**Background**

A supplier of print-hall logistics has orders from three newspaper printing works. They still move paper reels with manned trucks, on aisles shared with people on foot. The supplier needs a driverless, laser-guided vehicle that carries one lying reel. The first four must be at work within nine months; after that it expects to sell 25 a year.

**Goals**

- Carry a reel of 1,500 mm diameter, 1,555 mm long and up to 2,000 kg, approached from its end.
- Take it from the floor and set it down on the floor or on flat stands up to 750 mm high and 1,300 mm wide. Wedges within 250 mm of the reel's centre line keep it from rolling.
- Travel at 1.1 m/s on straight runs and stop within 1 m, laden.
- Turn inside a circle of 5 m.
- Work an 8-hour shift on one charge.

**Constraints**

- While travelling, at most 2,300 mm wide and 2,300 mm high, for the fire doors, and 3,500 mm long, for the parking bays.
- Empty mass at most 2,500 kg.
- The reels' cores stay plugged.
- The halls have navigation reflectors from 1.7 to 2.3 m above the floor, and floor charging contacts 22 mm high for 48 V and 100 A.
- Dry halls with paper dust; steps of up to 5 mm between floor slabs.
- ISO 3691-4 applies.
- Selling price about €95,000, so parts and labour should stay near €50,000.
- The maker is a steel fabricator with its own machine shop. It can spend at most €2,000 on any one tool, and four people build the vehicles.

**Design reasoning**

**What the reel asks for**

The reel weighs 19.6 kN and its middle lies 778 mm from either end. The worst cases are a full reel at the top of the lift, a laden stop from 1.1 m/s, and turning the steered wheel at standstill.

**Wheels beside the reel**

A counterbalanced truck keeps its wheels behind the reel, whose centre then hangs about 1 m ahead of the axle: 2,000 kg m. At the 2,500 kg limit, with its own centre 1 m behind the axle, it balances that only 1.25 times, and the rear wheel has little grip.

I put a leg on each side instead, with a load wheel in each. The reel's centre is then 122 mm ahead of their axis, or 245 kg m. The batteries alone give 490 kg × 1.41 m = 691 kg m against it. Between the axle screws 1,538 mm stay clear, so the stands fit.

Each leg is a 140 × 8 box section in S355. A laden load wheel carries about 14 kN, 1,015 mm ahead of the posts: 14.2 kN m over 171 cm³ is about 83 MPa.

**Two bevelled forks**

Plugged cores rule out a mandrel, and a platform can't get under a reel on the floor. Two forks can. Each has an inner edge bevelled at 30 degrees, on which the reel beds 375 mm from the centre line. At their lowest the forks are 10 mm above the floor and free of the reel; their inner edges, at 330 mm, pass the wedges.

A fork is 130 × 70 mm. At the heel, half a reel on a lever of 1,032 mm gives 95 MPa, and the sideways push of the bevel adds 30. The usual proof load, three times the forks' rating of 1,250 kg at 1,050 mm, takes them to 364 MPa. That calls for forged 42CrMo4. A forging die is far beyond the tool money, so the forks are bought and screwed on from the front.

**A short ram and two chains**

Reel, carriage and forks weigh 2,514 kg, or 24.7 kN. A direct ram with 900 mm of stroke is about 1,050 mm long when closed, so its head would stand some 300 mm above the side plates of the lowered carriage, which would have to grow to meet it. An electric screw for this load needs a brake and a catch nut, and costs more. I take one 63 mm ram with 450 mm of stroke and two leaf chains that double it. It needs 2 × 24.7 kN / 3,117 mm² = 158 bar before friction; the pack's relief valve opens at 190. At 70 mm/s the load takes 1.7 kW, which leaves 0.5 of the 2.2 kW pack for losses. Each chain carries 12.4 kN of its 75.

The reel pulls 1,173 mm ahead of the chains, on rollers 770 mm apart. That is 15 kN on each of four rollers, and about 16.5 with the forks. I estimate 755 MPa of contact pressure, still to be tested, so the mast is rolled section in 16MnCr5 and not the frame's S355. Shims under the rollers take up what the welding leaves.

**One steered drive wheel**

Driving the load wheels would need a motor and gearbox in each narrow leg, and a castor behind. One steered drive under the cabinet needs one set, and three wheels stand firm on uneven slabs without suspension.

- **Traction:** at 2% rolling resistance, 4,270 kg needs 838 N, or 106 N m at the 254 mm wheel. The 9.6 N m motor and 30:1 gearbox give 275 N m, which leaves 0.3 m/s² for starting.
- **Braking:** 20 N m × 30 on the wheel gives 1.1 m/s² laden.
- **Steering:** the wheel carries about 15.6 kN empty. Turning it on the spot takes about 0.5 × 15.6 kN × 100 mm / 4 = 195 N m. The servo motor, 50:1 reducer and 6:1 ring gear give 300.
- **Bearing:** the gearbox hangs under a crossed roller ring good for 173 kN.

With ±90 degrees of steering, the vehicle turns about the middle between its load wheels.

**Load wheels inside the legs**

Each 250 mm wheel enters its leg from below and runs on two taper roller bearings behind lip seals, against the dust. The axle is 42CrMo4. Even with the 14 kN at the middle of its 132 mm span, its 40 mm section sees 73 MPa.

**Batteries that earn their weight**

Lithium cells would be lighter, but they cost more, and I want weight on the drive wheel. Two 24 V gel batteries of 300 Ah stand on either side of the drive and put about 456 kg on its wheel. They roll out over the nose on tracks. The charging shoes ride 18 mm above the floor, so the contacts lift them by 4.

**Steel cut for 25 a year**

At this volume and tool budget the frame is laser-cut and bent S355 plate with sawn sections, welded and then painted. Faces that need accuracy are few: the drive cheeks' top edges are milled before welding, and shims level the drive seat on them. Deck and hood are vacuum-formed ABS, which needs only a simple form, a draft and round corners. The front cover is rolled aluminium. Motors, gearbox, cylinder, pack, controllers and sensors are bought, which also helps the nine months.

**People in the aisle**

A safety scanner on the nose watches the main direction of travel over a waist in a sprung polycarbonate bumper. The bumper's wings limit its view to 75 degrees on each side. Contact edges with 24 mm of give guard the flanks, so the speed is cut as the steering angle grows, down to 0.1 m/s. Toward the forks there are only tip sensors, a light beam between the legs and foam toes with 45 mm of travel; there I allow 0.15 m/s. Nothing on the raised forks feels a body, so before release each leg tip must get a safety scanner that stops the vehicle before it touches anyone. Its mounting, and a field that admits a reel or stand but no person, have to be worked out; the pair adds to the cost of parts. Stop buttons sit on both legs and both console ends.

**Leads past moving things**

Each leg's trunk cable passes the wheel in a 12 mm tube. The carriage's one lead runs in an energy chain. The drive's leads hang free from a clamp under the shelf, so they can twist through 90 degrees. The ram's hose crosses the bulkhead in a grommet.

**Building and service**

Weld and paint the frame, with the conduits in before the tips are closed. Fit the load wheels, then lower the carriage into the mast and add ram and chains. The drive unit is built on a bench and lowered onto two dowels. Tested electrical plates, doors, deck, console and scanner follow, then batteries, bumper, front cover and forks. A fork comes off with the carriage in place, and the drive wheel leaves downward through the floor.

**Check against the brief**

- **Payload, 2,000 kg:** met by calculation; roller pressure to be tested.
- **Floor and 750 mm stands:** met. The reel's underside reaches 874 mm; I estimate that its far end sinks 29.
- **1.1 m/s:** met straight ahead on a new tyre (500 degrees/s on a 127 mm radius). With 5 mm of wear that gives 1.06, so the motor must then run at about 2,580 rpm, not 2,500; its maker has to confirm that. In curves and toward the forks it is slower, the price of guarding by contact.
- **Stop within 1 m:** about 0.7 m with 0.13 s of reaction; to be tested.
- **5 m circle:** met, 4.25 m over the bumper's corners.
- **8 hours:** the batteries hold 14.4 kWh, and 80% of that allows 1.4 kW on average; to be tested.
- **Size:** met, at 2,077 mm wide over the bumper, 2,070 high and 3,133 long.
- **Empty mass:** met on paper. The working figure was 2,000 kg; the pieces add up to about 2,270. To be weighed.
- **Plugged cores:** met; the forks carry the reel from below.
- **Reflectors:** met with the reel low: the scanner's head is 2.02 to 2.07 m up, within their 1.7 to 2.3. The raised carriage, with its back plate, blocks up to 105 degrees of the scanner's view forward, so the vehicle travels with it down; steering by the rest at a stand is to be tested.
- **Charging contacts:** met; about 5 mm of drive-tyre wear is allowed before the tyre is changed, and the shoes then rise 9 of their 12 mm.
- **Floor steps and dust:** clearance over steps met by calculation, even on a worn drive tyre; climbing them not shown; the rest to be tested. The bumper's low corners are 27 mm up and may sag by 12. Tyre wear of 5 mm lowers them by 5 × 1,950 / 1,515 = 6 more, which leaves 9 for a 5 mm step. Corners 22 mm up would leave only 4. From a standstill with both load wheels against the edge, hard tyres would need 28 kN × 35 / 120 = 8.2 kN; the drive's peak of 550 N m gives 4.3. How much the tyres' give lowers that must be worked out before release; if too little, the drive or the load wheels must grow.
- **ISO 3691-4:** missed at the fork end, the weak spot, until its scanners are in; the rest to be tested.
- **First four in nine months:** not shown, nor are 25 a year with four people; delivery times and building hours must be worked out before the first build.
- **Price and tool money:** not costed; parts, labour and each forming tool must be priced before release. Gel batteries, the single drive, the hydraulic lift, bought forks and a laser-cut frame serve them.

The model still lacks the scanners on the leg tips.

design.py (build123d, millimetres) builds the pieces and their assembly, and ends with product, the parts list, where each made piece names the folder of its shop programs. Its other words: bodies: what moves as one, the first standing still; joins: how the copies of a body hold; joints: a tree, each at 0 in the pose drawn; stops: copies that meet at the end of a range; couples: gears, screws, belts and cables; rolls: how it runs on the floor; springs: their two ends; cables: drawn only; order: each copy with the way it comes from, and how far; show: about six seconds of the product at work; along: threaded on before the wire is fixed; carries: the load of its use; yearly: how many are made in a year; spec: the ratings, loads, sizes and flows of such a product; drives: what moves each axis; tools: tool points with their payload. Part 1 of 5:

FILE: design.py
"""Laser-guided straddle vehicle for one lying paper reel: three wheels, one steered drive, a chain lift with two forks.

x runs from the cabinet to the leg tips and is zero at the posts' front face; left is +y.
"""

import math

from build123d import *


SIDES = (-1, 1)  # right, left
ADD, CUT = Mode.ADD, Mode.SUBTRACT


def sin(a):
    return math.sin(math.radians(a))


def cos(a):
    return math.cos(math.radians(a))


def tan(a):
    return math.tan(math.radians(a))


def polar(r, angles):
    return [(r * cos(a), r * sin(a)) for a in angles]


def grid(xs, ys):
    return [(x, y) for x in xs for y in ys]


# Legs
HALF_W = 925
LEG, LEG_WALL, LEG_R = 140, 8, 12  # square hollow section 140 x 8, EN 10210
BASE_Z = 50  # underside of the legs, top of the floor plate
LEG_TOP, LEG_Z = BASE_Z + LEG, BASE_Z + LEG / 2
LEG_IN, LEG_Y = HALF_W - LEG, HALF_W - LEG / 2
LEG_TAIL, LEG_TIP, CAP_T = -320, 2119, 6
WHEEL_X, WHEEL_D, WHEEL_W = 1015, 250, 90
WHEEL_Z = WHEEL_D / 2
WINDOW_W, WINDOW_TOP, WINDOW_BOTTOM, WINDOW_R = 102, 236, 264, 11
GUARD_R, GUARD_T, GUARD_W, GUARD_START = 140, 6, 110, 26
LEG_STOP_X = 1465
HATCH_X, HATCH_L, HATCH_W, HATCH_T = 1760, 220, 112, 2
HATCH_OPENING = (170, 96)
HATCH_SCREWS = grid((-98, 98), (-40, 40))
SLOT_X, SLOT_Z, SLOT_L, SLOT_H = 2025, 130, 140, 30
BRACKET_X, BARRIER_X, BOX_Z, BOX_PITCH = 1440, 1995, 96, 90
LEG_FLOOR, LEG_INSIDE = BASE_Z + LEG_WALL, HALF_W - LEG_WALL
DISTRIBUTOR_SIZE, DISTRIBUTOR_SCREW, DISTRIBUTOR_SOCKETS = (116, 60, 25), 67, grid((-42, -14, 14, 42), (-15, 15))  # under the hatch
CONDUIT_D, CONDUIT_WALL, CONDUIT_X0, CONDUIT_X1, CONDUIT_Z, BRACKET_T = 12, 1, -100, 1540, 76, 8  # takes the trunk past the wheel
CONDUIT_Y, BAFFLE_AT, BAFFLE_T, BAFFLE_PLAY = LEG_INSIDE - CONDUIT_D / 2, 140, 4, 1  # a baffle shuts the tube on each side of the wheel
TIP_PLUG_AT = (2108, 93)
MARKER_X, MARKER_Z = 2050, 160
REFLECTOR_X, REFLECTOR_Z = (-245, 725), 102
LEG_CABLE_X, CABLE_HOLE = -230, 30
EYE_Z, TOE_SCREW_Y, TOE_SCREW_Z = 112, 30, 66
TOE_L, TOE_W, TOE_Z0, TOE_Z1, TOE_BASE_T, WIDE_WASHER = 68, 112, 30, 84, 4, (6.4, 18, 1.6)
RAIL_X0, RAIL_X1, RAIL_Z, RAIL_H, RAIL_DEEP = -595, 2125, 53, 50, 11  # the contact edge's own C-rail
RAIL_T, RAIL_WALL, RAIL_MOUTH, FOOT_PLAY = 5, 2.5, 38, 0.3  # the rubber's T-foot slides in behind the lips, from the leg's tip
RAIL_SCREW_Z, RAIL_SCREWS = 66, [-280 + 390 * k for k in range(7)]
EDGE_DEEP, EDGE_BACK, EDGE_GIVE, EDGE_CAP_L = 29, 2, 24, 20
EDGE_CAP_X, EDGE_CAP_SCREW_Z, EDGE_CAP_SEAT = (RAIL_X0 + EDGE_CAP_L / 2, RAIL_X1 - EDGE_CAP_L / 2), 46, 1  # a screwed cap shuts each end of the rail
EDGE_LEAD_X, EDGE_LEAD_Z, LEAD_HOLE, EDGE_NOTCH = RAIL_X1 - EDGE_CAP_L - 10, 66, 8, 24  # the lead leaves by a notch in the foot's end
LEAD_BUSH_HEAD, LEAD_BUSH_BORE = 10, 5.5  # a rubber bush lines its way through rail and leg

# Load wheels
HUB_D, HUB_BOND, CUP_PRESS = 200, 0.1, 0.03  # the cups sit in N7
CONE_D, CUP_D, CONE_B, CUP_B, TAPER_T = 40, 80, 18, 16, 19.75  # taper roller bearing 30208
CUP_AT = 14
CONE_AT = CUP_AT + TAPER_T
BORE_CLIP_T, BORE_GROOVE_D, BORE_GROOVE_W = 2.5, 83.5, 2.65  # DIN 472 80
BORE_GROOVE_AT = CUP_AT - BORE_CLIP_T  # the wall that the cup presses its clip against
LAND_D, LAND_PLAY, SEAL_W = 60, 0.12, 8  # shaft seal 60 x 80 x 8
AXLE_PLAY, AXLE_END, AXLE_FLANGE_D, AXLE_FLANGE_T, AXLE_SCREW_R = 0.02, 50, 100, 8, 40
SPACER_D, SPACER_BORE, AXLE_THREAD, CAP_PLAY, CAP_FLOOR = 48, 41, 26, 0.2, AXLE_END + 2
CONE_SHIM_T = 1  # a pack of rings, picked at assembly for 0.02 to 0.10 of end play
SPACER_L = 2 * (CONE_AT - CONE_B) - CONE_SHIM_T

# Portal
TOP_Z, POST_IN, POST_DEEP, POST_T, WEB_T = 1840, 690, 130, 8, 6
KNEE_Z, KNEE_ANGLE, KNEE_R, SHOULDER_R = 1210, 15, 20, 40
CREASE_Z, CREASE_R = 1480, 14
BEAM_X, BEAM_W, BEAM_H, BEAM_WALL = -270, 100, 50, 4
BEAM_X0, BEAM_X1 = BEAM_X - BEAM_W / 2, BEAM_X + BEAM_W / 2
SHOULDER_Z = TOP_Z - (SHOULDER_R + POST_T) * tan((90 - KNEE_ANGLE) / 2) * cos(KNEE_ANGLE)
POST_SEAT_Z = LEG_TOP - 0.65  # the side plate stands on the leg's rounded corner
FRONT_LEAN, REAR_LEAN, REAR_WEB_X = 34, 30, -104
POST_CABLE_Y, POST_CABLE_Z, BEAM_CABLE_Z = 780, 1120, 1816
POST_PLUGS, SIDE_PLUG_AT = ((-212, 1643), (-150, 1589)), (-100, 440)  # screws in the inner and the side plate
LAMP_X, LAMP_Z, LAMP_D, LAMP_SEAT_Y, LAMP_L = -245, 1755, 70, 802, 100
LAMP_FOOT_Y = HALF_W - (LAMP_Z - KNEE_Z) * tan(KNEE_ANGLE)
BULK_X, BULK_T, BULK_TOP = -170, 10, 1500
BULK_BACK = BULK_X - BULK_T
BULK_PLUGS = ((150, 1484), (150, 1444), (253, 1464))  # screws above the cable gland
TYPE_PLATE_AT, TYPE_PLATE_SIZE, TYPE_PLATE_T = (-495, 1365), (95, 130), 2
MAST_PLATE_AT, MAST_PLATE_SIZE = (-75, 1450), (40, 125)
MAST_Y0, MAST_Y1, MAST_DEEP, MAST_WALL = 335, 405, 121, 16
MAST_X = BULK_X + MAST_DEEP / 2
TIE_H, TIE_PLATE_Y, TIE_PLATE_SIZE, TIE_PLATE_T, TIE_SCREW = 70, 30, (40, 60), 3, 18
SCANNER_X, PEDESTAL_W, PEDESTAL_H = -285, 90, 45
PEDESTAL_WAY = 50  # keeps the beam's edge well off the scanner's lead
LEVEL_D, LEVEL_T, LEVEL_GAP, LEVEL_R, LEVEL_ANGLES = 220, 8, 26, 98, (0, 120, 240)
LEVEL_Z0 = TOP_Z + PEDESTAL_H
LEVEL_Z1 = LEVEL_Z0 + LEVEL_T + LEVEL_GAP
SCANNER_D, SCANNER_H, SCANNER_HEAD_D, SCANNER_HEAD_H = 170, 92, 84, 50
SCANNER_SCREWS = polar(65, (60, 180, 300))
JUNCTION_SIZE, JUNCTION_EAR, LOOP_X, LOOP_Y = (96, 130, 55), 77, -255, -220
ANTENNA_AT, ANTENNA_TOP, ANTENNA_HOLE = (-338, -470), 2070, 24

# Chassis
FLOOR_T, FLOOR_INSET, DRIVE_WELL_D = 10, 4, 390
CROSS_W, CROSS_WALL = 80, 8
SKIRT_T, SKIRT_TOP = 8, 241
CHEEK_Y, CHEEK_T, CHEEK_CABLE = 272, 25, (-560, 200, 110)
TRAY_T, TRAY_LIP, TRAY_R, TRAY_APRON, BEARER_T, BEARER_THREAD = 5, 90, 10, 26, 20, 18
SHELF_T, SHELF_INSET, SHELF_SLOT, SLOT_R = 6, 18, (-392, -288, 215, 665), 12
PILLAR_X, PILLAR_T, PILLAR_IN = -405, 12, 868
LUG_T, LUG_SCREW_Z, NOSE_SCREW_Z = 20, 1135, 330

# Cabinet covers: the plan is a flat side, a corner, a short facet, a wide bow and a flat nose
COVER_X, COVER_Z0, COVER_Z1, COVER_T, COVER_LEAN = -485, 245, 1163, 2, 5
CORNER_R, CORNER_ANGLE = 150, 65
BOW_R, NOSE_HALF = 1200, 300
FACET = (HALF_W - CORNER_R * (1 - cos(CORNER_ANGLE)) - BOW_R * cos(CORNER_ANGLE) - NOSE_HALF) / sin(CORNER_ANGLE)
BULGE = CORNER_R * sin(CORNER_ANGLE) + FACET * cos(CORNER_ANGLE) + BOW_R * (1 - sin(CORNER_ANGLE))
NOSE_X = COVER_X - BULGE
SEAM_X, SEAM_GAP, COVER_SCREW_Z = -380, 6, (400, 1000)
DOOR_T, DOOR_R, DOOR_GAP = 4, 170, 4
DOOR_X0, DOOR_X1, DOOR_IN = SEAM_X + SEAM_GAP / 2, -POST_DEEP - DOOR_GAP, HALF_W - DOOR_T
HINGE_D, HINGE_L, HINGE_Z, HINGE_X = 12, 60, (480, 920), DOOR_X0 + 5
HINGE_Y, HINGE_BACK, HINGE_LUG_T, DOOR_SWING = DOOR_IN - HINGE_D / 2, HINGE_X - DOOR_X0, 6, 90
DOOR_STOP_Z, DOOR_STOP_SIZE = 690, (20, 60)
GRILLE_AT, GRILLE_SIZE, GRILLE_T, GRILLE_SLOTS, GRILLE_SCREW = (-260, 1110), (190, 100), 5, 11, 86
LATCH_AT, LATCH_SIZE, LATCH_SCREW, LATCH_FLANGE_T = (-240, 587), (120, 46), 70, 2
BOLT_CATCH, BOLT_THROW, BOLT_PLAY = 10, 16, 0.8
FAN_X, FAN_Y, FAN_SIZE, FAN_T, FAN_PITCH, FAN_PLATE_T = -260, -875, 80, 25, 71.5, 4
FAN_SCREWS = grid((-FAN_PITCH / 2, FAN_PITCH / 2), (-FAN_PITCH / 2, FAN_PITCH / 2))
DECK_Z0, DECK_Z1, DECK_T, DECK_DRAFT, DECK_R, DECK_NOTCH, DECK_NOTCH_R = 1167, 1220, 4, 5, 12, POST_IN + POST_T + 6, 6
DECK_X = COVER_X + (DECK_Z0 - COVER_Z0) * tan(COVER_LEAN)
SHELF_Z = DECK_Z1 - DECK_T - SHELF_T
CONSOLE_HALF, CONSOLE_X0, CONSOLE_TOP, CONSOLE_SLOPE, CONSOLE_T, CONSOLE_END_T = 820, -440, 1420, 20, 3, 4
CONSOLE_BACK, CONSOLE_FLANGE, CONSOLE_SCREW_Y = BULK_BACK - 2, 32, (-720, -240, 240, 720)
CONSOLE_SCREW_X = CONSOLE_X0 - 20
CONSOLE_STOP_AT, KEY_AT, BUTTON_AT = (-310, 1290), (-790, 48), (-790, 150)  # the last two: y, and up the face
STOP_GROUND, CONSOLE_PLUG_AT = (80, 116), (-285, 1387)  # the stop button's yellow plate, and a screw above it
TERMINAL_AT, TERMINAL_SIZE, TERMINAL_SCREWS = (0, 108), (260, 140), grid((-118, 118), (-58, 58))
HOOD_X, HOOD_W, HOOD_L, HOOD_T, HOOD_CORNER, HOOD_R, HOOD_DRAFT = -310, 250, 1680, 4, 95, 76, 5
STANDOFF_L, STANDOFF_Y, HOOD_GAP = 80, (-700, 0, 700), 1
HOOD_Z, HOOD_H = CONSOLE_TOP + HOOD_GAP, STANDOFF_L + HOOD_T - HOOD_GAP
BUMPER_T, BUMPER_Z0, BUMPER_Z1, BUMPER_NOTCH_Z, BUMPER_NOTCH_X = 5, 27, 225, 84, -545
BUMPER_X0, BUMPER_KINK_X, BUMPER_FLARE, BUMPER_FRONT, BUMPER_R = -325, -425, 28, -935, 240
CLAMP_X, CLAMP_W, CLAMP_T, CLAMP_SCREW_Z = -358, 64, 5, (105, 165)
WAIST_HALF, WAIST_END, WAIST_Z0, WAIST_Z1 = 540, 620, 45, 125  # the band's front clears the scan plane and the floor contacts
WATCH_Z, WATCH_SIZE, WATCH_HEAD, NOSE_EAR = 210, (60, 60, 66), (52, 46), 38  # the obstacle scanner hangs head down and scans 157 above the floor
CORD_Y, CORD_Z, CORD_SWITCH, CORD_HOLE = 200, 85, (46, 46, 40), 2.5  # bumper switches
SPRING_D, SPRING_WIRE, SPRING_COILS, SPRING_FREE = 36, 2.2, 13, 165  # each keeps 12 N on its cord
SPRING_PILOT, SPRING_SEAT_D, SPRING_SEAT_T, SPRING_SEAT_L, SPRING_SEAT_THREAD = 31, 42, 3, 18, 11
SPRING_X = BUMPER_FRONT + BUMPER_T + SPRING_SEAT_T
SPRING_L = NOSE_X - CORD_SWITCH[2] - SPRING_X
NOSE_UNITS = ((0, WATCH_Z), (-CORD_Y, CORD_Z), (CORD_Y, CORD_Z))

# Carriage and lift
LIFT_DOWN, LIFT_UP, LIFT_FORCE = 80, 820, 25000
BAR_X0, BAR_X1, BAR_H, BAR_HALF, BAR_Z = -15, 35, 140, 460, (310, 760)
FORK_W, FORK_T, FORK_Z, FORK_TIP, FORK_TOP = 130, 70, 90, 1970, 840
FORK_Y, HEEL_R, TAPER_X, TIP_T, TIP_R, FORK_EDGE_R = BAR_HALF - FORK_W / 2, 25, 1100, 45, 25, 5
SEAT_SLOPE, BEVEL_W, BEVEL_X, BEVEL_R = 30, 55, 300, 100  # the reel lies on the bevelled inner edge of each blade
FORK_SCREWS = (grid((-25, 25), (40,)), grid((-25, 25), (-40, 40)))  # on the lower bar, which the fork presses on, and on the upper one; sunk in the shank's front
FORK_SINK, FORK_THREAD, FORK_DOWEL_DEEP = (26, 17.5), 32, 18  # DIN 974 counterbores for M16
BACK_T, BACK_Z0, BACK_Z1, BACK_HALF, BACK_NOTCH = 6, 135, 1260, 418, (185, 225, 235)
BACK_SCREW_Y, LOAD_EYE_AT = 260, (230, 900)
CARRIER_T, CARRIER_Y, CARRIER_Z0, CARRIER_Z1 = 20, 330, BASE_Z + LIFT_DOWN, 1000
ROLLER_D, ROLLER_W, ROLLER_STUB, ROLLER_OUT, ROLLER_Z = 88.4, 30, 45, 25, (180, 950)  # combined roller with the ring of a 4.058; the rated reel puts 16.5 kN and 755 MPa on each
PIVOT_PLATE, PIVOT_T, PIVOT_SCREWS = (80, 96), 20, grid((-27, 27), (-35, 35))  # the roller's flange
SHIM_T = 2  # packs of 0 to 4 set the rollers to the mast as welded, and level the drive seat
END_WASHER_D, END_WASHER_T = 60, 8  # on the ram's spigot
MAST_STOP_Z = ROLLER_Z[1] + LIFT_UP + ROLLER_D / 2 + 9  # the roller meets the head of an M12 screw
RAM_X, BARREL_D, BARREL_Z, BARREL_L, ROD_D, PISTON_D = (BULK_X + BAR_X0) / 2, 78, 200, 600, 45, 63
FOOT_T, FOOT_W, GUSSET_T, SPIGOT_D, PORT_Z, STAY_Z, STAY_T, STAY_SCREW_Y = 25, 110, 12, 30, 245, 750, 15, 30
HEAD_Z, HEAD_D, HEAD_FLAT, HEAD_TOP, HEAD_SOCKET, ROD_SPIGOT_D, JOURNAL_D, JOURNAL_PLAY = 900, 70, 26, 32, 20, 25, 40, 0.04
CHAIN_Y, CHAIN_D, CHAIN_R, SHEAVE_D, SHEAVE_W, SHEAVE_GROOVE, BUSH_D = 80, 18, 57, 118, 45, 34, 44  # leaf chain BL634; tread and groove to ISO 4347
SHAFT_CLIP_T, SHAFT_GROOVE_D, SHAFT_GROOVE_W = 1.75, 37.5, 1.85  # DIN 471 40
CHAIN_LUG, CHAIN_LUG_T, CHAIN_LUG_Z, CLEVIS_H = 50, 25, (600, 300), 70  # fixed and moving end
FLAG_Y, FLAG_T, FLAG_SCREW, WIRE_X, LIMIT_X, LIMIT_SCREW, ENCODER_SCREW = 430, 5, 10, -125, -78, 18, (20, -38)
FLAG_Z, FLAG_SCREWS = BAR_Z[1] + BAR_H / 2, [s * FLAG_Y + t * FLAG_SCREW for s in SIDES for t in SIDES]
ENCODER_Z, LIMIT_Z = 1803, (FLAG_Z + FLAG_T + LIFT_UP + 44, FLAG_Z - LIFT_DOWN - 44)
MAST_CABLE_AT, LOOP_AT, LIMIT_CABLE_AT = (-428, 1395), (185, 1395), (430, 817)
LINK_D, LINK_OUT, LINK_SCREW, LINK_Z, LINK_LOOP_Z = 15, 29, 23, (1280, 830), 650  # energy chain to the carriage, with its fixed and its moving bracket
LINK_X, LINK_Y, LINK_POST = BULK_X + LINK_OUT, (LOOP_AT[0], CARRIER_Y - CARRIER_T - LINK_OUT), 24
REEL_D, REEL_X0, REEL_X1, CORE_D, PAYLOAD_KG = 1500, 360, 1915, 170, 2000
REEL_Z = FORK_Z + FORK_T + (REEL_D / 2 - (BAR_HALF - FORK_W + BEVEL_W) * sin(SEAT_SLOPE)) / cos(SEAT_SLOPE)

# Drive and steering
STEER_X, STEER_RANGE, DRIVE_D, DRIVE_W = -500, 90, 254, 100
DRIVE_Z = DRIVE_D / 2
SPUR_RATIO, BEVEL_RATIO, COUNTER_Y, SPUR_Z, SPUR_W, CROWN_R = 5, 6, 108, 280, 24, 72
WHEEL_FACE_Y, WHEEL_SCREWS = 20, polar(55, range(90, 450, 72))
MODULE, GEAR_TEETH, PINION_TEETH, BACKLASH, GEAR_T, GEAR_Z = 3, 120, 20, 0.15, 25, 334
PINION_Y = -MODULE * (GEAR_TEETH + PINION_TEETH) / 2
GEAR_BORE, GEAR_HUB_D, GEAR_HUB_T, HUB_PILOTS, NECK_D, PILOT_PLAY, GEAR_SINK = 150, 210, 8, (12, 10), 120, 0.12, (18, 11)
GEARBOX_FLANGE_T, GEARBOX_SCREWS = 16, polar(140, (20, 160, 200, 250, 290, 340))
SLEW_D, SLEW_OD, SLEW_B, SLEW_PITCH, SLEW_ROLLER, SLEW_SINK = 160, 295, 35, 227.5, 14, 10.8  # bolted crossed roller bearing
SLEW_INNER, SLEW_OUTER = polar(92, range(15, 375, 30)), polar(135, range(15, 375, 30))
SLEW_Z = GEAR_Z + GEAR_T + GEAR_HUB_T
SEAT_T, SEAT_RECESS, SEAT_PLAY, SEAT_SIZE, SEAT_R, SEAT_BORE = 25, 3, 0.16, (400, 590), 15, 244
SEAT_Z = SLEW_Z + SLEW_B - SEAT_RECESS
SEAT_TOP, CHEEK_TOP = SEAT_Z + SEAT_T, SEAT_Z - SHIM_T
SEAT_SCREWS, SEAT_HOLE, SEAT_THREAD, SEAT_SHIM, M12_WASHER = grid((-165, 165), (-CHEEK_Y, CHEEK_Y)), 16, 26, (50, 14), (13, 24, 2.5)
SEAT_DOWEL_X, SEAT_DOWEL_DEEP, SEAT_SLOT_SLIP = 115, 28, 4  # a hole takes the right dowel and a slot the left one, wherever the welding leaves it
SEAT_EYES = ((100, 215), (-100, -215))
STOP_R, STOP_ANGLE, DOWEL_D, DOWEL_L, DOWEL_PRESS = 163, 97, 12, 50, 0.02
MOTOR_Z, MOTOR_D, MOTOR_L, MOTOR_FLANGE_T, MOTOR_SHAFT = SLEW_Z + SLEW_B, 160, 300, 14, 25
MOTOR_SCREWS, TERMINAL_R, TERMINAL_Y = SLEW_INNER[1::3], 108, (-39, -13, 13, 39)  # three phases and the feedback
GRIP_X, GRIP_Z, GRIP_SIZE, GRIP_SCREW = -465, 1188, (25, 120, 35), 50  # the clamp under the shelf from which the drive's leads hang
GRIP_WAYS = {"U": (-33, 10), "V": (-19, 10), "W": (-5, 10), "encoder": (9, 5), "speed": (21, 5), "brake": (33, 5)}  # y and diameter
BRAKE_D, BRAKE_L, BRAKE_SCREWS = 148, 64, polar(66, (90, 210, 330))
TACHO_D, TACHO_L, TACHO_SCREW = 58, 42, 40
BRAKE_Z = MOTOR_Z + MOTOR_L
TACHO_Z = BRAKE_Z + BRAKE_L
REDUCER_RATIO, REDUCER_NECK, REDUCER_FLANGE, REDUCER_L, SERVO_L = 50, 70, 106, 110, 190
REDUCER_SCREWS = grid((-42, 42), (-42, 42))
PINION_W, PINION_BORE, PINION_WASHER_T, KEY_W, KEY_TO = 30, 20, 4, 6, 12.8  # DIN 6885 keyway
PINION_Z = GEAR_Z - (PINION_W - GEAR_T) / 2
ANGLE_Y, ANGLE_D, ANGLE_L, ANGLE_FLANGE_T, ANGLE_SCREW = -PINION_Y, 58, 60, 6, 44  # the safety encoder reads the ring gear opposite the motor; its pinion passes the seat's bore
ANGLE_SHAFT, ANGLE_DISC, ANGLE_PINION_W = 12, (44, 30, 34), 15
ANGLE_PINION_Z, ANGLE_SCREWS = GEAR_Z + (GEAR_T - ANGLE_PINION_W) / 2, [(s * ANGLE_SCREW, ANGLE_Y) for s in SIDES]

# Power pack, batteries and electrics
PACK_X, PACK_SHELF_Z, PACK_SHELF_T, BUFFER_H, PACK_FEET = -272, 660, 8, 20, grid((-55, 55), (-92, 92))
PACK_Z = PACK_SHELF_Z + PACK_SHELF_T + BUFFER_H
TANK_D, TANK_L, MANIFOLD_H, PUMP_D, PUMP_L = 140, 220, 70, 120, 230
HOSE_D, HOSE_R, HOSE_Y, HOSE_Z, RAM_PORT, PACK_PORT = 17, 100, -262, PACK_Z + 40, 62, 92  # compact hose DN10; both ports point to the right
STUD_D, STUD_PITCH, STUD_L, STUD_GRIP, HOSE_END_L = 16.66, 1.337, 12, 10, 58  # G3/8 with a 60 degree cone
BULK_WAYS = (MAST_CABLE_AT, LIMIT_CABLE_AT, (HOSE_Y, HOSE_Z))  # for the mast's leads and the hose
BATTERY_X, BATTERY_Y, BATTERY_W, BATTERY_H = -395, 512, 410, 560
# Two roller tracks run from under each battery right up to the skirt's bow, with their rollers 6 above its edge. With cover and bumper off, a roller trolley stands against the skirt:
# the battery's face is 130 onto it before the battery's middle leaves the last rollers.
TRAY_Z, TRACK_H, TRACK_W, TRACK_WALL, TRACK_Y = LEG_TOP + TRAY_T, 52, 44, 3, 150
TRACK_X, TRACK_PITCH, TRACK_ROLLER, OUTER_ROLLERS, INNER_ROLLERS = 175, 70, 40, 7, 8  # the first roller, from the battery's middle
TRACK_SCREW_X = [TRACK_X - TRACK_PITCH * k for k in (1.5, 4.5)]
TRACK_SCREWS = grid(TRACK_SCREW_X, (-TRACK_Y, TRACK_Y))
BATTERY_Z, BATTERY_LUG_Y, BATTERY_LUG_Z, BATTERY_LUG_T = TRAY_Z + TRACK_H, 150, 822, 17
KEEPER_D, KEEPER_H, KEEPER_Y = 20, 70, 100  # two posts stand before each battery's foot
KEEPER_X = -(BATTERY_W + KEEPER_D + 1) / 2
POLE_X, POLES = -130, {"+": (-120, 28), "-": (120, 24)}  # y and diameter of each socket: plus is on the right of both batteries, and no plug fits the wrong one
VENT_Z, VENT_L, VENT_H, DUCT_Y, DUCT_L = (308, 750), 316, 56, 620, 100  # each battery breathes through the bulkhead, 56 cm2 in and out, to EN 62485-3
VENT_SEAL_W, VENT_SEAL_T, VENT_COLLAR = 15, 6, 6  # the collar round each vent squeezes its foam tape to 4
COLLECTOR_AT, COLLECTOR_SCREW, COLLECTOR_T, COLLECTOR_BOX = (-420, -450), 64, 10, (96, 100, 35)
SHOE_SIZE, SHOE_Y, SHOE_PROUD, SHOE_TRAVEL = (80, 25), 30, 12, 12  # the two poles lie side by side, sprung, for floor contacts 22 high and a drive tyre worn by 5
PLATE_Y, PLATE_Z, PLATE_SIZE, PLATE_T = 440, 1000, (500, 330), 8
PLATE_X, PLATE_SCREWS = BULK_BACK - PLATE_T, grid((-235, 235), (-150, 150))
PLATE_SCREW_AT = [(s * PLATE_Y + y, PLATE_Z + z) for s in SIDES for y, z in PLATE_SCREWS]
BATTERY_SCREW_AT = [(s * BATTERY_Y + t * BATTERY_LUG_Y, BATTERY_LUG_Z) for s in SIDES for t in SIDES]
EAR, EAR_T, SOCKET_H = 14, 5, 12
# Each unit: y, z, width, height, depth, and its sockets row by row from the top. The battery plug is on the right post, behind the door; the others are on the two plates.
UNITS = {
    "Traction controller-1": (-332, 1065, 200, 150, 70, [["key", "can out", "torque off", "can in", "encoder"], ["steer supply", "pump +", "pump -"], ["B+", "B-", "U", "V", "W"]]),
    "Steering controller-1": (-575, 1085, 140, 110, 50, [["encoder", "torque off", "can"], ["motor", "supply"]]),
    "Contactor-1": (-480, 905, 50, 90, 70, [["out"], ["coil", "mirror"], ["in"]]),
    "Contactor-2": (-252, 905, 50, 90, 70, [["out"], ["coil", "mirror"], ["in"]]),
    "Main fuse-1": (-612, 925, 100, 110, 40, [["key", "logic", "tap"], ["minus in", "charge -", "minus out"], ["in", "charge +", "out"]]),
    "Battery plug-1": (-800, 925, 64, 110, 30, [["+", "-"], ["battery +", "battery -"]]),
    "Vehicle computer-1": (322, 1075, 200, 130, 60, [["terminal", "antenna", "scanner", "height", "load", "upper limit"], ["can", "supply", "board", "safety", "button", "lower limit"]]),
    "Safety controller-1": (565, 1075, 170, 130, 70, [["traction off", "steering off", "stop right", "stop left", "leg right", "leg left"], ["speed", "angle", "centre", "watch", "bumper right", "bumper left"],
                                                       ["computer", "supply", "board", "line mirror", "pump mirror"]]),
    "Converter-1": (285, 905, 130, 90, 45, [["computer", "safety"], ["in", "board"]]),
    "Horn-1": (414, 905, 44, 44, 30, [["lead"]]),
}
DRIVE, STEER, LINE, PUMP, FUSE, PLUG, COMPUTER, SAFETY, CONVERTER, HORN = UNITS
POWER_UNITS, CONTROL_UNITS = [DRIVE, STEER, LINE, PUMP, FUSE], [COMPUTER, SAFETY, CONVERTER, HORN]
BOARD_AT, BOARD_SIZE, BOARD_T, BOARD_STANDOFF, PLUG_H = (560, 915), (180, 110), 1.6, 10, 9
BOARD_HOLES = grid((-84, 0, 84), (-49, 49))
BOARD_PLUGS = {  # where each upright plug stands on the board
    "brake": (-66, 37), "valve": (-44, 37), "main": (-22, 37), "pump": (22, 37), "lamp right": (44, 37), "lamp left": (66, 37),
    "supply": (66, -37), "can": (44, -37), "horn": (22, -37), "fan": (-22, -37), "stop": (-56, -37),
}


# Features that many pieces share
def block(x0, x1, y0, y1, z0, z1, mode=ADD):
    with Locations(((x0 + x1) / 2, (y0 + y1) / 2, (z0 + z1) / 2)):
        Box(abs(x1 - x0), abs(y1 - y0), abs(z1 - z0), mode=mode)


def rod(d, z0, z1, at=((0, 0),), mode=ADD):
    """Upright cylinders, or holes, from z0 to z1."""
    with Locations(*[(x, y, (z0 + z1) / 2) for x, y in at]):
        Cylinder(d / 2, abs(z1 - z0), mode=mode)


def peg(d, length, starts, way, mode=ADD):
    """Cylinders, or holes, that run from each start along a direction."""
    with Locations(*[Plane(p, z_dir=way).location for p in starts]):
        Cylinder(d / 2, length, align=(Align.CENTER, Align.CENTER, Align.MIN), mode=mode)


PITCH = {3: 0.5, 4: 0.7, 5: 0.8, 6: 1, 8: 1.25, 10: 1.5, 12: 1.75, 16: 2}
CLEAR = {3: 3.4, 4: 4.5, 5: 5.5, 6: 6.6, 8: 9, 10: 11, 12: 13.5, 16: 17.5}
M5_DEEP, M6_DEEP, M8_DEEP, PLASTIC_CLEAR = 12, 14, 18, 8  # blind threads; M6 through plastic, with room to move


def core(d):
    """The tap drill of a coarse thread."""
    return round(d - PITCH[d] + 0.001, 1)


def tapped(d, depth, starts, way):
    """Blind tapped holes, drilled three pitches deeper than the thread."""
    peg(d, depth, starts, way, CUT)
    peg(core(d), depth + 3 * PITCH[d], starts, way, CUT)


def countersunk(d, length, starts, way):
    """Clearance holes for ISO 10642 screws."""
    peg(CLEAR[d], length, starts, way, CUT)
    with Locations(*[Plane(p, z_dir=way).location for p in starts]):
        Cone(1.12 * d, d / 2, 0.62 * d, align=(Align.CENTER, Align.CENTER, Align.MIN), mode=CUT)


def rect(x0, x1, y0, y1, r=0, mode=ADD):
    with Locations(((x0 + x1) / 2, (y0 + y1) / 2)):
        RectangleRounded(abs(x1 - x0), abs(y1 - y0), r, mode=mode) if r else Rectangle(abs(x1 - x0), abs(y1 - y0), mode=mode)


def holes(d, at):
    with Locations(*at):
        Circle(d / 2, mode=CUT)


def outline(*points, mode=ADD):
    """A polygon; a third number rounds that corner."""
    face = Face(Wire.make_polygon([p[:2] for p in points]))
    for x, y, r in (p for p in points if len(p) == 3):
        face = face.fillet_2d(r, [face.vertices().sort_by_distance((x, y, 0))[0]])
    add(face if face.normal_at().Z > 0 else -face, mode=mode)


def folded(t, *points):
    """The section of bent sheet: one face follows the points and the metal lies to their left; a third number is a bend's inside radius."""
    spots = [Vector(p[:2]) for p in points]
    ways = [(b - a).normalized() for a, b in zip(spots, spots[1:])]
    lefts = [Vector(-w.Y, w.X) for w in ways]
    near, far = [spots[0]], [spots[0] + lefts[0] * t]
    for k, (x, y, r) in enumerate(points[1:-1]):
        turns_left = ways[k].cross(ways[k + 1]).Z > 0
        other = spots[k + 1] + (lefts[k] + lefts[k + 1]) * (t / (1 + lefts[k].dot(lefts[k + 1])))
        near.append((x, y, r + t * turns_left))
        far.append((other.X, other.Y, r + t * (not turns_left)))
    ends = [spots[-1], spots[-1] + lefts[-1] * t]
    outline(*[(p.X, p.Y) if isinstance(p, Vector) else p for p in (*near, *ends, *far[::-1])])


def tube(w, h, wall, r):
    RectangleRounded(w, h, r)
    RectangleRounded(w - 2 * wall, h - 2 * wall, r - wall, mode=CUT)


def revolved(*points, axis=Axis.Z, mode=ADD):
    """Turns an outline of (radius, z) about the axis."""
    with BuildSketch(Plane.XZ) as half:
        outline(*points)
    revolve(half.sketch, axis, mode=mode)


def gear_teeth(count):
    """Involute teeth of 20 degrees, one of them on +x."""
    pitch = MODULE * count / 2
    base, tip, root = pitch * cos(20), pitch + MODULE, pitch - 1.25 * MODULE

    def half(r):
        pressure = math.acos(min(base / r, 1))
        return math.degrees((math.pi * MODULE / 2 - BACKLASH) / (2 * pitch) + tan(20) - math.radians(20) - math.tan(pressure) + pressure)

    low, edges = max(base, root), []
    radii = (low, (low + tip) / 2, tip)
    for k in range(count):
        mid = 360 * k / count
        rise = [polar(r, [mid - half(r)])[0] for r in radii]
        fall = [polar(r, [mid + half(r)])[0] for r in radii[::-1]]
        feet = polar(root, (mid - half(low), mid + half(low), mid + 360 / count - half(low)))
        edges += [Edge.make_three_point_arc(*rise), Edge.make_line(rise[-1], fall[0]), Edge.make_three_point_arc(*fall), Edge.make_line(*feet[1:])]
        if low > root:
            edges += [Edge.make_line(feet[0], rise[0]), Edge.make_line(fall[-1], feet[1])]
    add(Face(Wire(edges)))


def cabinet_plan(corner_x, back_x, inset=0):
    """The cabinet's plan from the left side round the nose to the right, as corners with their radii."""
    bow = 90 - CORNER_ANGLE
    corner = (corner_x - (CORNER_R - inset) * tan(CORNER_ANGLE / 2), HALF_W - inset, CORNER_R - inset)
    nose = (corner_x - BULGE + inset, NOSE_HALF + (BOW_R - inset) * tan(bow / 2), BOW_R - inset)
    left = [(back_x, HALF_W - inset), corner, nose]
    return left + [(p[0], -p[1], *p[2:]) for p in left[::-1]]


def inside_radii(points, t):
    return [(*p[:2], p[2] - t) if len(p) == 3 else p for p in points]


def cover_inside(z):
    """x of the inner face of the cover's nose at a height."""
    return COVER_X + (z - COVER_Z0) * tan(COVER_LEAN) - (BULGE - COVER_T) / cos(COVER_LEAN)


def at(point, z=(0, 0, 1), x=None):
    """A place whose z axis has the given direction."""
    return Plane(point, x_dir=x, z_dir=z).location


def upright(y):
    """For a plate drawn in x and z: it reaches from y toward the right."""
    return at((0, y, 0), (0, -1, 0), (1, 0, 0))


def across(x, y=0, z=0):
    """For a piece drawn in y and z: it reaches from x toward the leg tips."""
    return at((x, y, z), (1, 0, 0), (0, 1, 0))


def outward(side, x, y, z):
    """For what points out of the right (-1) or left (1) side; its own y is up."""
    return at((x, side * y, z), (0, side, 0), (-side, 0, 0))


def rearward(x, y, z):
    """For what points away from the forks; its own y is up."""
    return at((x, y, z), (-1, 0, 0), (0, -1, 0))


UP, DOWN, FORE, AFT, LEFT, RIGHT = (0, 0, 1), (0, 0, -1), (1, 0, 0), (-1, 0, 0), (0, 1, 0), (0, -1, 0)
FACE_UP = Vector(sin(CONSOLE_SLOPE), 0, cos(CONSOLE_SLOPE))
FACE_OUT = Vector(-cos(CONSOLE_SLOPE), 0, sin(CONSOLE_SLOPE))
NOSE_OUT = Vector(-cos(COVER_LEAN), 0, sin(COVER_LEAN))


def on_console(y, up):
    return Vector(CONSOLE_X0, y, DECK_Z1 + CONSOLE_T) + FACE_UP * up


def on_nose(y, z):
    """The outer end of a screw hole in the cover's nose."""
    return Vector(cover_inside(z), y, z) + NOSE_OUT * COVER_T


NOSE_SCREWS = [on_nose(s * CHEEK_Y, z) for s in SIDES for z in (NOSE_SCREW_Z, LUG_SCREW_Z)]
STEER_STOPS = polar(STOP_R, (180 - STOP_ANGLE, 180 + STOP_ANGLE))


def socket_spots(name):
    """Each socket of a unit, in the unit's own x and y."""
    _, _, w, h, _, rows = UNITS[name]
    return {socket: (w * (0.5 - (i + 0.5) / len(row)), h * (0.5 - (j + 0.5) / len(rows))) for j, row in enumerate(rows) for i, socket in enumerate(row)}


def ear_spots(name):
    _, _, w, h, _, _ = UNITS[name]
    return grid((-(w + EAR) / 2, (w + EAR) / 2), (-h / 2 + 12, h / 2 - 12) if h > 120 else (0,))


def unit_x(name):
    return REAR_WEB_X - WEB_T if name == PLUG else PLATE_X


def unit_screws(names):
    """y and z of the screws that hold these units."""
    return [(UNITS[name][0] + u, UNITS[name][1] + v) for name in names for u, v in ear_spots(name)]


BOARD_POSTS = [(BOARD_AT[0] + u, BOARD_AT[1] + v) for u, v in BOARD_HOLES]
LINK_SCREWS = [[z + s * LINK_SCREW for s in SIDES] for z in LINK_Z]
SHELF_SCREWS = [(CONSOLE_SCREW_X, y) for y in CONSOLE_SCREW_Y] + [(GRIP_X, s * GRIP_SCREW) for s in SIDES]


# Legs and load wheels
def make_leg(side):
    """Drawn as the left one, about the tube's centre line."""
    half = LEG / 2
    with BuildPart() as leg:
        with BuildSketch(Plane.YZ.offset(LEG_TAIL)):
            tube(LEG, LEG, LEG_WALL, LEG_R)
        extrude(amount=LEG_TIP - LEG_TAIL)
        with BuildSketch(Plane.XY.offset(half)):
            with Locations((WHEEL_X, 0)):
                RectangleRounded(WINDOW_TOP, WINDOW_W, WINDOW_R)
            with Locations((HATCH_X, 0)):
                RectangleRounded(*HATCH_OPENING, WINDOW_R)
        extrude(amount=-2 * LEG_WALL, mode=CUT)
        with BuildSketch(Plane.XY.offset(-half)):  # the wheel goes in from below
            with Locations((WHEEL_X, 0)):
                RectangleRounded(WINDOW_BOTTOM, WINDOW_W, WINDOW_R)
        extrude(amount=2 * LEG_WALL, mode=CUT)
        with BuildSketch(Plane.XZ.offset(half)):  # window of the light barrier
            with Locations((SLOT_X, SLOT_Z - LEG_Z)):
                SlotOverall(SLOT_L, SLOT_H)
        extrude(amount=-2 * LEG_WALL, mode=CUT)
        peg(LAND_D, LEG, [(WHEEL_X, -half, WHEEL_Z - LEG_Z)], LEFT, CUT)
        peg(8, LEG_WALL, [(WHEEL_X + s * AXLE_SCREW_R, -half, WHEEL_Z - LEG_Z) for s in SIDES], LEFT, CUT)
        rod(22, half - LEG_WALL, half, [(LEG_STOP_X, 0)], CUT)  # M22 x 1.5
        rod(CABLE_HOLE, half - LEG_WALL, half, [(LEG_CABLE_X, 0)], CUT)
        rod(5, half - LEG_WALL, half, [(HATCH_X + x, y) for x, y in HATCH_SCREWS], CUT)
        peg(5, LEG_WALL, [(x, half, RAIL_SCREW_Z - LEG_Z) for x in RAIL_SCREWS], RIGHT, CUT)
        peg(CLEAR[5], LEG_WALL, [(x + s * BOX_PITCH / 2, half, BOX_Z - LEG_Z) for x in (BRACKET_X, BARRIER_X) for s in SIDES], RIGHT, CUT)
        rod(5, -half, LEG_WALL - half, [(HATCH_X + s * DISTRIBUTOR_SCREW, 0) for s in SIDES], CUT)
        peg(6, LEG_WALL, [(TIP_PLUG_AT[0], half, TIP_PLUG_AT[1] - LEG_Z)], RIGHT, CUT)
        peg(LEAD_HOLE, LEG_WALL, [(EDGE_LEAD_X, half, EDGE_LEAD_Z - LEG_Z)], RIGHT, CUT)
        peg(12, LEG_WALL, [(MARKER_X, half, MARKER_Z - LEG_Z)], RIGHT, CUT)  # M12 x 1
        if side < 0:
            mirror(about=Plane.XZ, mode=Mode.REPLACE)
    return leg.part


def make_tip_cap():
    with BuildPart() as cap:
        with BuildSketch():
            RectangleRounded(LEG, LEG, LEG_R)
            holes(30, [(0, EYE_Z - LEG_Z)])  # M30 x 1.5
            holes(6, [(s * TOE_SCREW_Y, TOE_SCREW_Z - LEG_Z) for s in SIDES])
            holes(LEAD_HOLE, [(0, TOE_SCREW_Z - LEG_Z)])
        extrude(amount=CAP_T)
    return cap.part


def make_conduit():
    with BuildPart() as pipe:
        rod(CONDUIT_D, CONDUIT_X0, CONDUIT_X1)
        rod(CONDUIT_D - 2 * CONDUIT_WALL, CONDUIT_X0, CONDUIT_X1, mode=CUT)
    return pipe.part


def make_conduit_bracket():
    with BuildPart() as bracket:
        with BuildSketch():
            RectangleRounded(BOX_PITCH + 24, 2 * (BOX_Z - CONDUIT_Z) - CONDUIT_D, 2)
            holes(5, [(s * BOX_PITCH / 2, 0) for s in SIDES])
        extrude(amount=BRACKET_T)
    return bracket.part


def make_baffle():
    """Drawn for the left leg, and turned over for the right one."""
    size = LEG - 2 * (LEG_WALL + BAFFLE_PLAY)
    with BuildPart() as baffle:
        with BuildSketch():
            RectangleRounded(size, size, 5)
            with Locations((CONDUIT_Y - LEG_Y + CONDUIT_D / 2, CONDUIT_Z - LEG_Z)):
                SlotOverall(2 * CONDUIT_D + 0.2, CONDUIT_D + 0.2, mode=CUT)
        extrude(amount=BAFFLE_T)
    return baffle.part


def guard_arch():
    """The strip as it leaves the rolls, with square ends."""
    with BuildPart() as arch:
        with BuildSketch():
            Circle(GUARD_R + GUARD_T)
            Circle(GUARD_R, mode=CUT)
            outline((0, 0), *polar(3 * GUARD_R, (GUARD_START, 90, 180 - GUARD_START)), mode=Mode.INTERSECT)
        extrude(amount=GUARD_W / 2, both=True)
    return arch.part


def make_wheel_guard():
    with BuildPart() as guard:
        add(guard_arch())
        split(bisect_by=Plane((0, LEG_TOP - WHEEL_Z, 0), z_dir=LEFT))  # its feet stand flat on the leg
    return guard.part


def make_hatch():
    with BuildPart() as hatch:
        with BuildSketch():
            RectangleRounded(HATCH_L, HATCH_W, 4)
            holes(CLEAR[5], HATCH_SCREWS)
        extrude(amount=HATCH_T)
    return hatch.part


def rail_section(side):
    """y and z of the C's corners; its back lies on y = 0."""
    half, slot = RAIL_H / 2, RAIL_DEEP - RAIL_WALL
    upper = [(0, half), (RAIL_DEEP, half), (RAIL_DEEP, RAIL_MOUTH / 2), (slot, RAIL_MOUTH / 2), (slot, half - RAIL_WALL), (RAIL_T, half - RAIL_WALL)]
    return [(side * y, RAIL_Z + z) for y, z in upper + [(y, -z) for y, z in upper[::-1]]]


def make_edge_rail(side):
    floor, inward = side * RAIL_T, (0, -side, 0)
    with BuildPart() as rail:
        with BuildSketch(Plane.YZ.offset(RAIL_X0)):
            outline(*rail_section(side))
        extrude(amount=RAIL_X1 - RAIL_X0)
        countersunk(5, RAIL_T, [(x, floor, RAIL_SCREW_Z) for x in RAIL_SCREWS], inward)
        peg(4, RAIL_T, [(x, floor, EDGE_CAP_SCREW_Z) for x in EDGE_CAP_X], inward, CUT)
        peg(LEAD_BUSH_HEAD, RAIL_T, [(EDGE_LEAD_X, floor, EDGE_LEAD_Z)], inward, CUT)
    return rail.part


def make_wheel_hub():
    r, bore, half = (HUB_D - HUB_BOND) / 2, (CUP_D - CUP_PRESS) / 2, WHEEL_W / 2
    with BuildPart() as hub:
        revolved((bore, 1 - half), (bore + 1, -half), (r - 1, -half), (r, 1 - half), (r, half - 1), (r - 1, half), (bore + 1, half), (bore, half - 1))
        for s in SIDES:
            rod(BORE_GROOVE_D, s * BORE_GROOVE_AT, s * (BORE_GROOVE_AT + BORE_GROOVE_W), mode=CUT)
    return hub.part


def make_axle():
    wall, land, seat = -LEG / 2, (LAND_D - LAND_PLAY) / 2, (CONE_D - AXLE_PLAY) / 2
    back = wall - AXLE_FLANGE_T
    with BuildPart() as axle:
        revolved((0, back), (AXLE_FLANGE_D / 2 - 1, back), (AXLE_FLANGE_D / 2, back + 1), (AXLE_FLANGE_D / 2, wall), (land, wall), (land, -CONE_AT - 1), (land - 1, -CONE_AT),
                 (seat, -CONE_AT), (seat, AXLE_END - 1), (seat - 1, AXLE_END), (0, AXLE_END))
        tapped(12, AXLE_THREAD, [(0, 0, AXLE_END)], DOWN)
        rod(CLEAR[8], back, wall, [(s * AXLE_SCREW_R, 0) for s in SIDES], CUT)
    return axle.part


def make_axle_cap():
    land, bore, top = (LAND_D - LAND_PLAY) / 2, (CONE_D + CAP_PLAY) / 2, LEG / 2
    with BuildPart() as cap:
        revolved((bore + 0.5, CONE_AT), (land - 1, CONE_AT), (land, CONE_AT + 1), (land, top - 0.5), (land - 0.5, top), (0, top), (0, CAP_FLOOR), (bore, CAP_FLOOR), (bore, CONE_AT + 0.5))
        countersunk(12, top - AXLE_END, [(0, 0, top)], DOWN)
    return cap.part


def make_cone_spacer():
    with BuildPart() as spacer:
        rod(SPACER_D, -SPACER_L / 2, SPACER_L / 2)
        rod(SPACER_BORE, -SPACER_L / 2, SPACER_L / 2, mode=CUT)
        chamfer(spacer.edges().filter_by(GeomType.CIRCLE).group_by(SortBy.RADIUS)[-1], 0.5)
    return spacer.part


# Portal
def make_post_side(side):
    """Drawn as the left one, with y = 0 on its outer face."""
    lean = Plane((0, 0, KNEE_Z), x_dir=FORE, z_dir=(0, -cos(KNEE_ANGLE), -sin(KNEE_ANGLE)))
    crease, shoulder, end = ((z - KNEE_Z) / cos(KNEE_ANGLE) for z in (CREASE_Z, SHOULDER_Z, TOP_Z + 100))
    with BuildPart() as plate:
        with BuildSketch(Plane.YZ):
            folded(POST_T, (0, POST_SEAT_Z), (0, KNEE_Z, KNEE_R), (-(TOP_Z - KNEE_Z) * tan(KNEE_ANGLE), TOP_Z, SHOULDER_R), (POST_IN - HALF_W, TOP_Z))
        extrude(amount=LEG_TAIL)
        with BuildSketch(Plane.XZ):  # the door's opening
            outline((SEAM_X, SKIRT_TOP), (-POST_DEEP, SKIRT_TOP, DOOR_R + DOOR_GAP), (-POST_DEEP, CREASE_Z - 50), (SEAM_X, CREASE_Z - 50))
        extrude(amount=LEG, mode=CUT)
        with BuildSketch(lean):  # the head leans back over the cabinet
            outline((0, crease), (BEAM_X1, shoulder), (BEAM_X1, end), (0, end))
            outline((SEAM_X, crease / 2), (-POST_DEEP, crease / 2), (-POST_DEEP, crease), (BEAM_X0, shoulder), (BEAM_X0, end), (SEAM_X, end))
        extrude(amount=LEG, both=True, mode=CUT)
        with BuildSketch(lean):  # for the lamp's lead
            with Locations((LAMP_X, (LAMP_Z - KNEE_Z) / cos(KNEE_ANGLE))):
                Circle(10)
        extrude(amount=POST_T, mode=CUT)
        peg(6, POST_T, [(SIDE_PLUG_AT[0], 0, SIDE_PLUG_AT[1])], RIGHT, CUT)
        if side < 0:
            mirror(about=Plane.XZ, mode=Mode.REPLACE)
    return plate.part


def make_post_inner():
    top = TOP_Z - POST_T
    meets_bulkhead = CREASE_Z + (SHOULDER_Z - CREASE_Z) * (BULK_BACK + POST_DEEP) / (BEAM_X0 + POST_DEEP)
    with BuildPart() as plate:
        with BuildSketch():
            outline((BULK_BACK, BASE_Z), (0, BASE_Z), (0, CREASE_Z), (BEAM_X1, SHOULDER_Z), (BEAM_X1, top), (BEAM_X0, top), (BEAM_X0, SHOULDER_Z), (BULK_BACK, meets_bulkhead))
            rect(BEAM_X - 18, BEAM_X + 22, TOP_Z - BEAM_H + BEAM_WALL, top + 20, 8, CUT)  # cable way into the beam
            holes(6, POST_PLUGS)
        extrude(amount=POST_T)
    return plate.part


def post_web(side, lean, cable_hole, screws=()):
    """The front or rear wall of the left post, with x = 0 on its forward face and y = 0 on the post's outer face."""
    inner, outer, top = POST_IN + POST_T - HALF_W, -POST_T, TOP_Z - POST_T - 6

    def edge(z):
        return outer - 0.6 - (z - KNEE_Z) * tan(KNEE_ANGLE)

    slope = Plane((0, 0, CREASE_Z), x_dir=LEFT, z_dir=(cos(lean), 0, sin(lean)))
    bend, shoulder, end = 8, (SHOULDER_Z - 4 - CREASE_Z) / cos(lean), (top - CREASE_Z) / cos(lean)
    waist = edge(CREASE_Z + bend)
    with BuildPart() as web:
        with BuildSketch(Plane.XZ.offset(-outer)):
            folded(WEB_T, (0, BASE_Z), (0, CREASE_Z, CREASE_R), (-(top - CREASE_Z) * tan(lean), top))
        extrude(amount=outer - inner)
        with BuildSketch(Plane.YZ):
            rect(-LEG, 0, 0, LEG_TOP)
            outline((outer, KNEE_Z - 8), (waist, CREASE_Z - bend), (waist, top), (0, top), (0, KNEE_Z - 8))
            if cable_hole:
                with Locations((POST_CABLE_Y - HALF_W, POST_CABLE_Z)):
                    Circle(CABLE_HOLE / 2)
        extrude(amount=BEAM_X0, mode=CUT)
        with BuildSketch(slope):
            outline((waist, bend), (edge(SHOULDER_Z - 4), shoulder), (edge(top) - 26, end), (waist, end))
        extrude(amount=-2 * WEB_T, mode=CUT)
        if screws:
            peg(5, WEB_T, [(0, abs(y) - HALF_W, z) for y, z in screws], AFT, CUT)
        if side < 0:
            mirror(about=Plane.XZ, mode=Mode.REPLACE)
    return web.part


def make_post_front(side):
    return post_web(side, FRONT_LEAN, False)


def make_post_rear(side):
    return post_web(side, REAR_LEAN, True, unit_screws([PLUG]) if side < 0 else ())

def make_lamp_boss():
    """The lamp's face lies on z = 0; the mitred end sits on the post."""
    long = LAMP_SEAT_Y - LAMP_FOOT_Y
    with BuildPart() as boss:
        rod(LAMP_D, -2 * long, 0)
        split(bisect_by=Plane((0, 0, -long), z_dir=(0, sin(KNEE_ANGLE), cos(KNEE_ANGLE))))
        rod(16, -2 * long, 0, mode=CUT)  # M16 x 1.5
    return boss.part


def make_top_beam():
    with BuildPart() as beam:
        with BuildSketch(Plane.XZ):
            tube(BEAM_W, BEAM_H, BEAM_WALL, 2 * BEAM_WALL)
        extrude(amount=POST_IN, both=True)
        rod(PEDESTAL_WAY, 0, BEAM_H / 2, [(SCANNER_X - BEAM_X, 0)], CUT)
        rod(CABLE_HOLE, -BEAM_H / 2, 0, [(SCANNER_X - BEAM_X, 0), (LOOP_X - BEAM_X, LOOP_Y)], CUT)
        rod(4, -BEAM_H / 2, 0, [(0, s * JUNCTION_EAR) for s in SIDES], CUT)
    return beam.part


def make_mast_tie():
    with BuildPart() as tie:
        Box(BULK_X - BEAM_X1, 2 * MAST_Y1, TIE_H)
        tapped(5, M5_DEEP, [((BULK_X - BEAM_X1) / 2, TIE_PLATE_Y, s * TIE_SCREW) for s in SIDES], AFT)
    return tie.part


def make_tie_plate():
    with BuildPart() as plate:
        with BuildSketch():
            RectangleRounded(*TIE_PLATE_SIZE, 4)
            holes(CLEAR[5], [(0, s * TIE_SCREW) for s in SIDES])
        extrude(amount=TIE_PLATE_T)
    return plate.part


def mast_switch_screws(side):
    """x and z of the screws on a channel's web, in its own coordinates."""
    spots = [(LIMIT_X, LIMIT_Z[side > 0] + s * LIMIT_SCREW) for s in SIDES] + [(WIRE_X + s * ENCODER_SCREW[0], ENCODER_Z + ENCODER_SCREW[1]) for s in SIDES if side < 0]
    return [(side * (MAST_X - x), 0, z) for x, z in spots]


def make_mast_channel(side):
    """The back of its web lies on y = 0, and it is open toward +y."""
    wide, half = MAST_Y1 - MAST_Y0, MAST_DEEP / 2
    with BuildPart() as channel:
        with BuildSketch(Plane.XY.offset(BASE_Z)):
            rect(-half, half, 0, wide)
            rect(MAST_WALL - half, half - MAST_WALL, MAST_WALL, wide, mode=CUT)
        extrude(amount=TOP_Z - BASE_Z)
        peg(12, MAST_WALL, [(0, 0, MAST_STOP_Z)], LEFT, CUT)
        peg(5, MAST_WALL, mast_switch_screws(side), LEFT, CUT)
    return channel.part


def make_bulkhead():
    with BuildPart() as plate:
        with BuildSketch():
            rect(-POST_IN, POST_IN, BASE_Z, BULK_TOP)
            holes(16, [LOOP_AT])  # M16 x 1.5
            holes(CABLE_HOLE, BULK_WAYS)
            holes(6, [*PLATE_SCREW_AT, *BULK_PLUGS])
            holes(8, BATTERY_SCREW_AT)
            holes(5, [(LINK_Y[0], z) for z in LINK_SCREWS[0]])
            with Locations(*grid((-DUCT_Y, DUCT_Y), VENT_Z)):  # the batteries' vents
                RectangleRounded(DUCT_L, VENT_H, 8, mode=CUT)
            holes(CLEAR[8], [(s * STAY_SCREW_Y, STAY_Z + STAY_T / 2) for s in SIDES])
        extrude(amount=BULK_T)
    return plate.part


def sign_plate(size):
    with BuildPart() as plate:
        with BuildSketch():
            RectangleRounded(*size, 4)
        extrude(amount=TYPE_PLATE_T)
    return plate.part


def make_type_plate():
    return sign_plate(TYPE_PLATE_SIZE)


def make_mast_plate():
    return sign_plate(MAST_PLATE_SIZE)


def make_pedestal():
    with BuildPart() as pedestal:
        with BuildSketch():
            tube(PEDESTAL_W, PEDESTAL_W, BEAM_WALL, 2 * BEAM_WALL)
        extrude(amount=PEDESTAL_H)
    return pedestal.part


def make_scanner_table():
    with BuildPart() as plate:
        with BuildSketch():
            Circle(LEVEL_D / 2)
            holes(CABLE_HOLE, [(0, 0)])
            holes(8, polar(LEVEL_R, LEVEL_ANGLES))
        extrude(amount=LEVEL_T)
    return plate.part


def make_levelling_plate():
    with BuildPart() as plate:
        with BuildSketch():
            Circle(LEVEL_D / 2)
            holes(CABLE_HOLE, [(0, 0)])
            holes(CLEAR[8], polar(LEVEL_R, LEVEL_ANGLES))
            holes(CLEAR[6], SCANNER_SCREWS)
        extrude(amount=LEVEL_T)
    return plate.part


# Chassis
def make_floor_plate():
    with BuildPart() as plate:
        with BuildSketch():
            outline(*cabinet_plan(COVER_X, 0, FLOOR_INSET))
            holes(DRIVE_WELL_D, [(STEER_X, 0)])
            holes(CABLE_HOLE, [(RAM_X, 0)])
            with Locations(COLLECTOR_AT):
                RectangleRounded(COLLECTOR_BOX[0] + 4, COLLECTOR_BOX[1] + 4, 8, mode=CUT)
            holes(8, [(COLLECTOR_AT[0] + s * COLLECTOR_SCREW, COLLECTOR_AT[1]) for s in SIDES])
        extrude(amount=FLOOR_T)
    return plate.part


def make_cross_beam():
    with BuildPart() as beam:
        with BuildSketch(Plane.XZ):
            tube(CROSS_W, LEG, CROSS_WALL, LEG_R)
        extrude(amount=LEG_IN, both=True)
        peg(8, CROSS_WALL, [(-CROSS_W / 2, 0, 0)], FORE, CUT)  # vent for welding
    return beam.part


def make_skirt():
    with BuildPart() as skirt:
        with BuildSketch(Plane.XY.offset(BASE_Z)):
            folded(SKIRT_T, *inside_radii(cabinet_plan(COVER_X, LEG_TAIL), SKIRT_T))
        extrude(amount=SKIRT_TOP - BASE_Z)
        for y, z in NOSE_UNITS:
            peg(12, SKIRT_T, [(NOSE_X, y, z)], FORE, CUT)
            peg(5, SKIRT_T, [(NOSE_X, y + s * NOSE_EAR, z) for s in SIDES], FORE, CUT)
        for s in SIDES:
            peg(6, SKIRT_T, [(CLAMP_X, s * HALF_W, z) for z in CLAMP_SCREW_Z], (0, -s, 0), CUT)
    return skirt.part


def cheek_corners(top):
    foot, notch = NOSE_X + SKIRT_T + 1, BULK_BACK - CROSS_W
    return [(foot, BASE_Z), (notch, BASE_Z), (notch, LEG_TOP), (BULK_BACK, LEG_TOP), (BULK_BACK, top), (cover_inside(top), top), (cover_inside(COVER_Z0 + 10), COVER_Z0 + 10), (foot, COVER_Z0)]


def make_drive_cheek():
    with BuildPart() as cheek:
        with BuildSketch():
            outline(*cheek_corners(CHEEK_TOP))
            holes(CHEEK_CABLE[2], [CHEEK_CABLE[:2]])
        extrude(amount=CHEEK_T)
        tapped(12, SEAT_THREAD, [(STEER_X + x, CHEEK_TOP, CHEEK_T / 2) for x, y in SEAT_SCREWS if y > 0], RIGHT)
        peg(DOWEL_D - DOWEL_PRESS, SEAT_DOWEL_DEEP, [(STEER_X + SEAT_DOWEL_X, CHEEK_TOP, CHEEK_T / 2)], RIGHT, CUT)
        tapped(6, M6_DEEP, [(cover_inside(NOSE_SCREW_Z), NOSE_SCREW_Z, CHEEK_T / 2)], (cos(COVER_LEAN), -sin(COVER_LEAN), 0))
    return cheek.part


def make_tray_bearer():
    with BuildPart() as bearer:
        with BuildSketch():
            Rectangle(BATTERY_W, LEG)
            holes(60, [(s * BATTERY_W / 4, 0) for s in SIDES])
        extrude(amount=BEARER_T)
        tapped(10, BEARER_THREAD, [(s * KEEPER_Y, LEG / 2, BEARER_T / 2) for s in SIDES], RIGHT)
    return bearer.part


def make_battery_tray():
    half = BATTERY_W / 2 + TRAY_T + TRAY_R
    with BuildPart() as tray:
        with BuildSketch(Plane.YZ.offset(BATTERY_W / 2)):
            folded(TRAY_T, (-half, TRAY_LIP), (-half, 0, TRAY_R), (half, 0, TRAY_R), (half, TRAY_LIP))
        extrude(amount=-BATTERY_W - TRAY_APRON)
        rod(CLEAR[10], 0, TRAY_T, [(KEEPER_X, s * KEEPER_Y) for s in SIDES], CUT)
        rod(6, 0, TRAY_T, TRACK_SCREWS, CUT)
    return tray.part


def make_pillar():
    inner, outer = PILLAR_IN, HALF_W - COVER_T
    with BuildPart() as pillar:
        with BuildSketch():
            outline((inner, BASE_Z), (HALF_W - SKIRT_T, BASE_Z), (HALF_W - SKIRT_T, COVER_Z0), (outer, COVER_Z0 + 10), (outer, COVER_Z1 - 10), (HALF_W - SHELF_INSET, COVER_Z1 + 6), (HALF_W - SHELF_INSET, SHELF_Z), (inner, SHELF_Z))
        extrude(amount=PILLAR_T)
        tapped(5, M5_DEEP, [(outer, z, PILLAR_T / 2) for z in COVER_SCREW_Z], AFT)
    return pillar.part
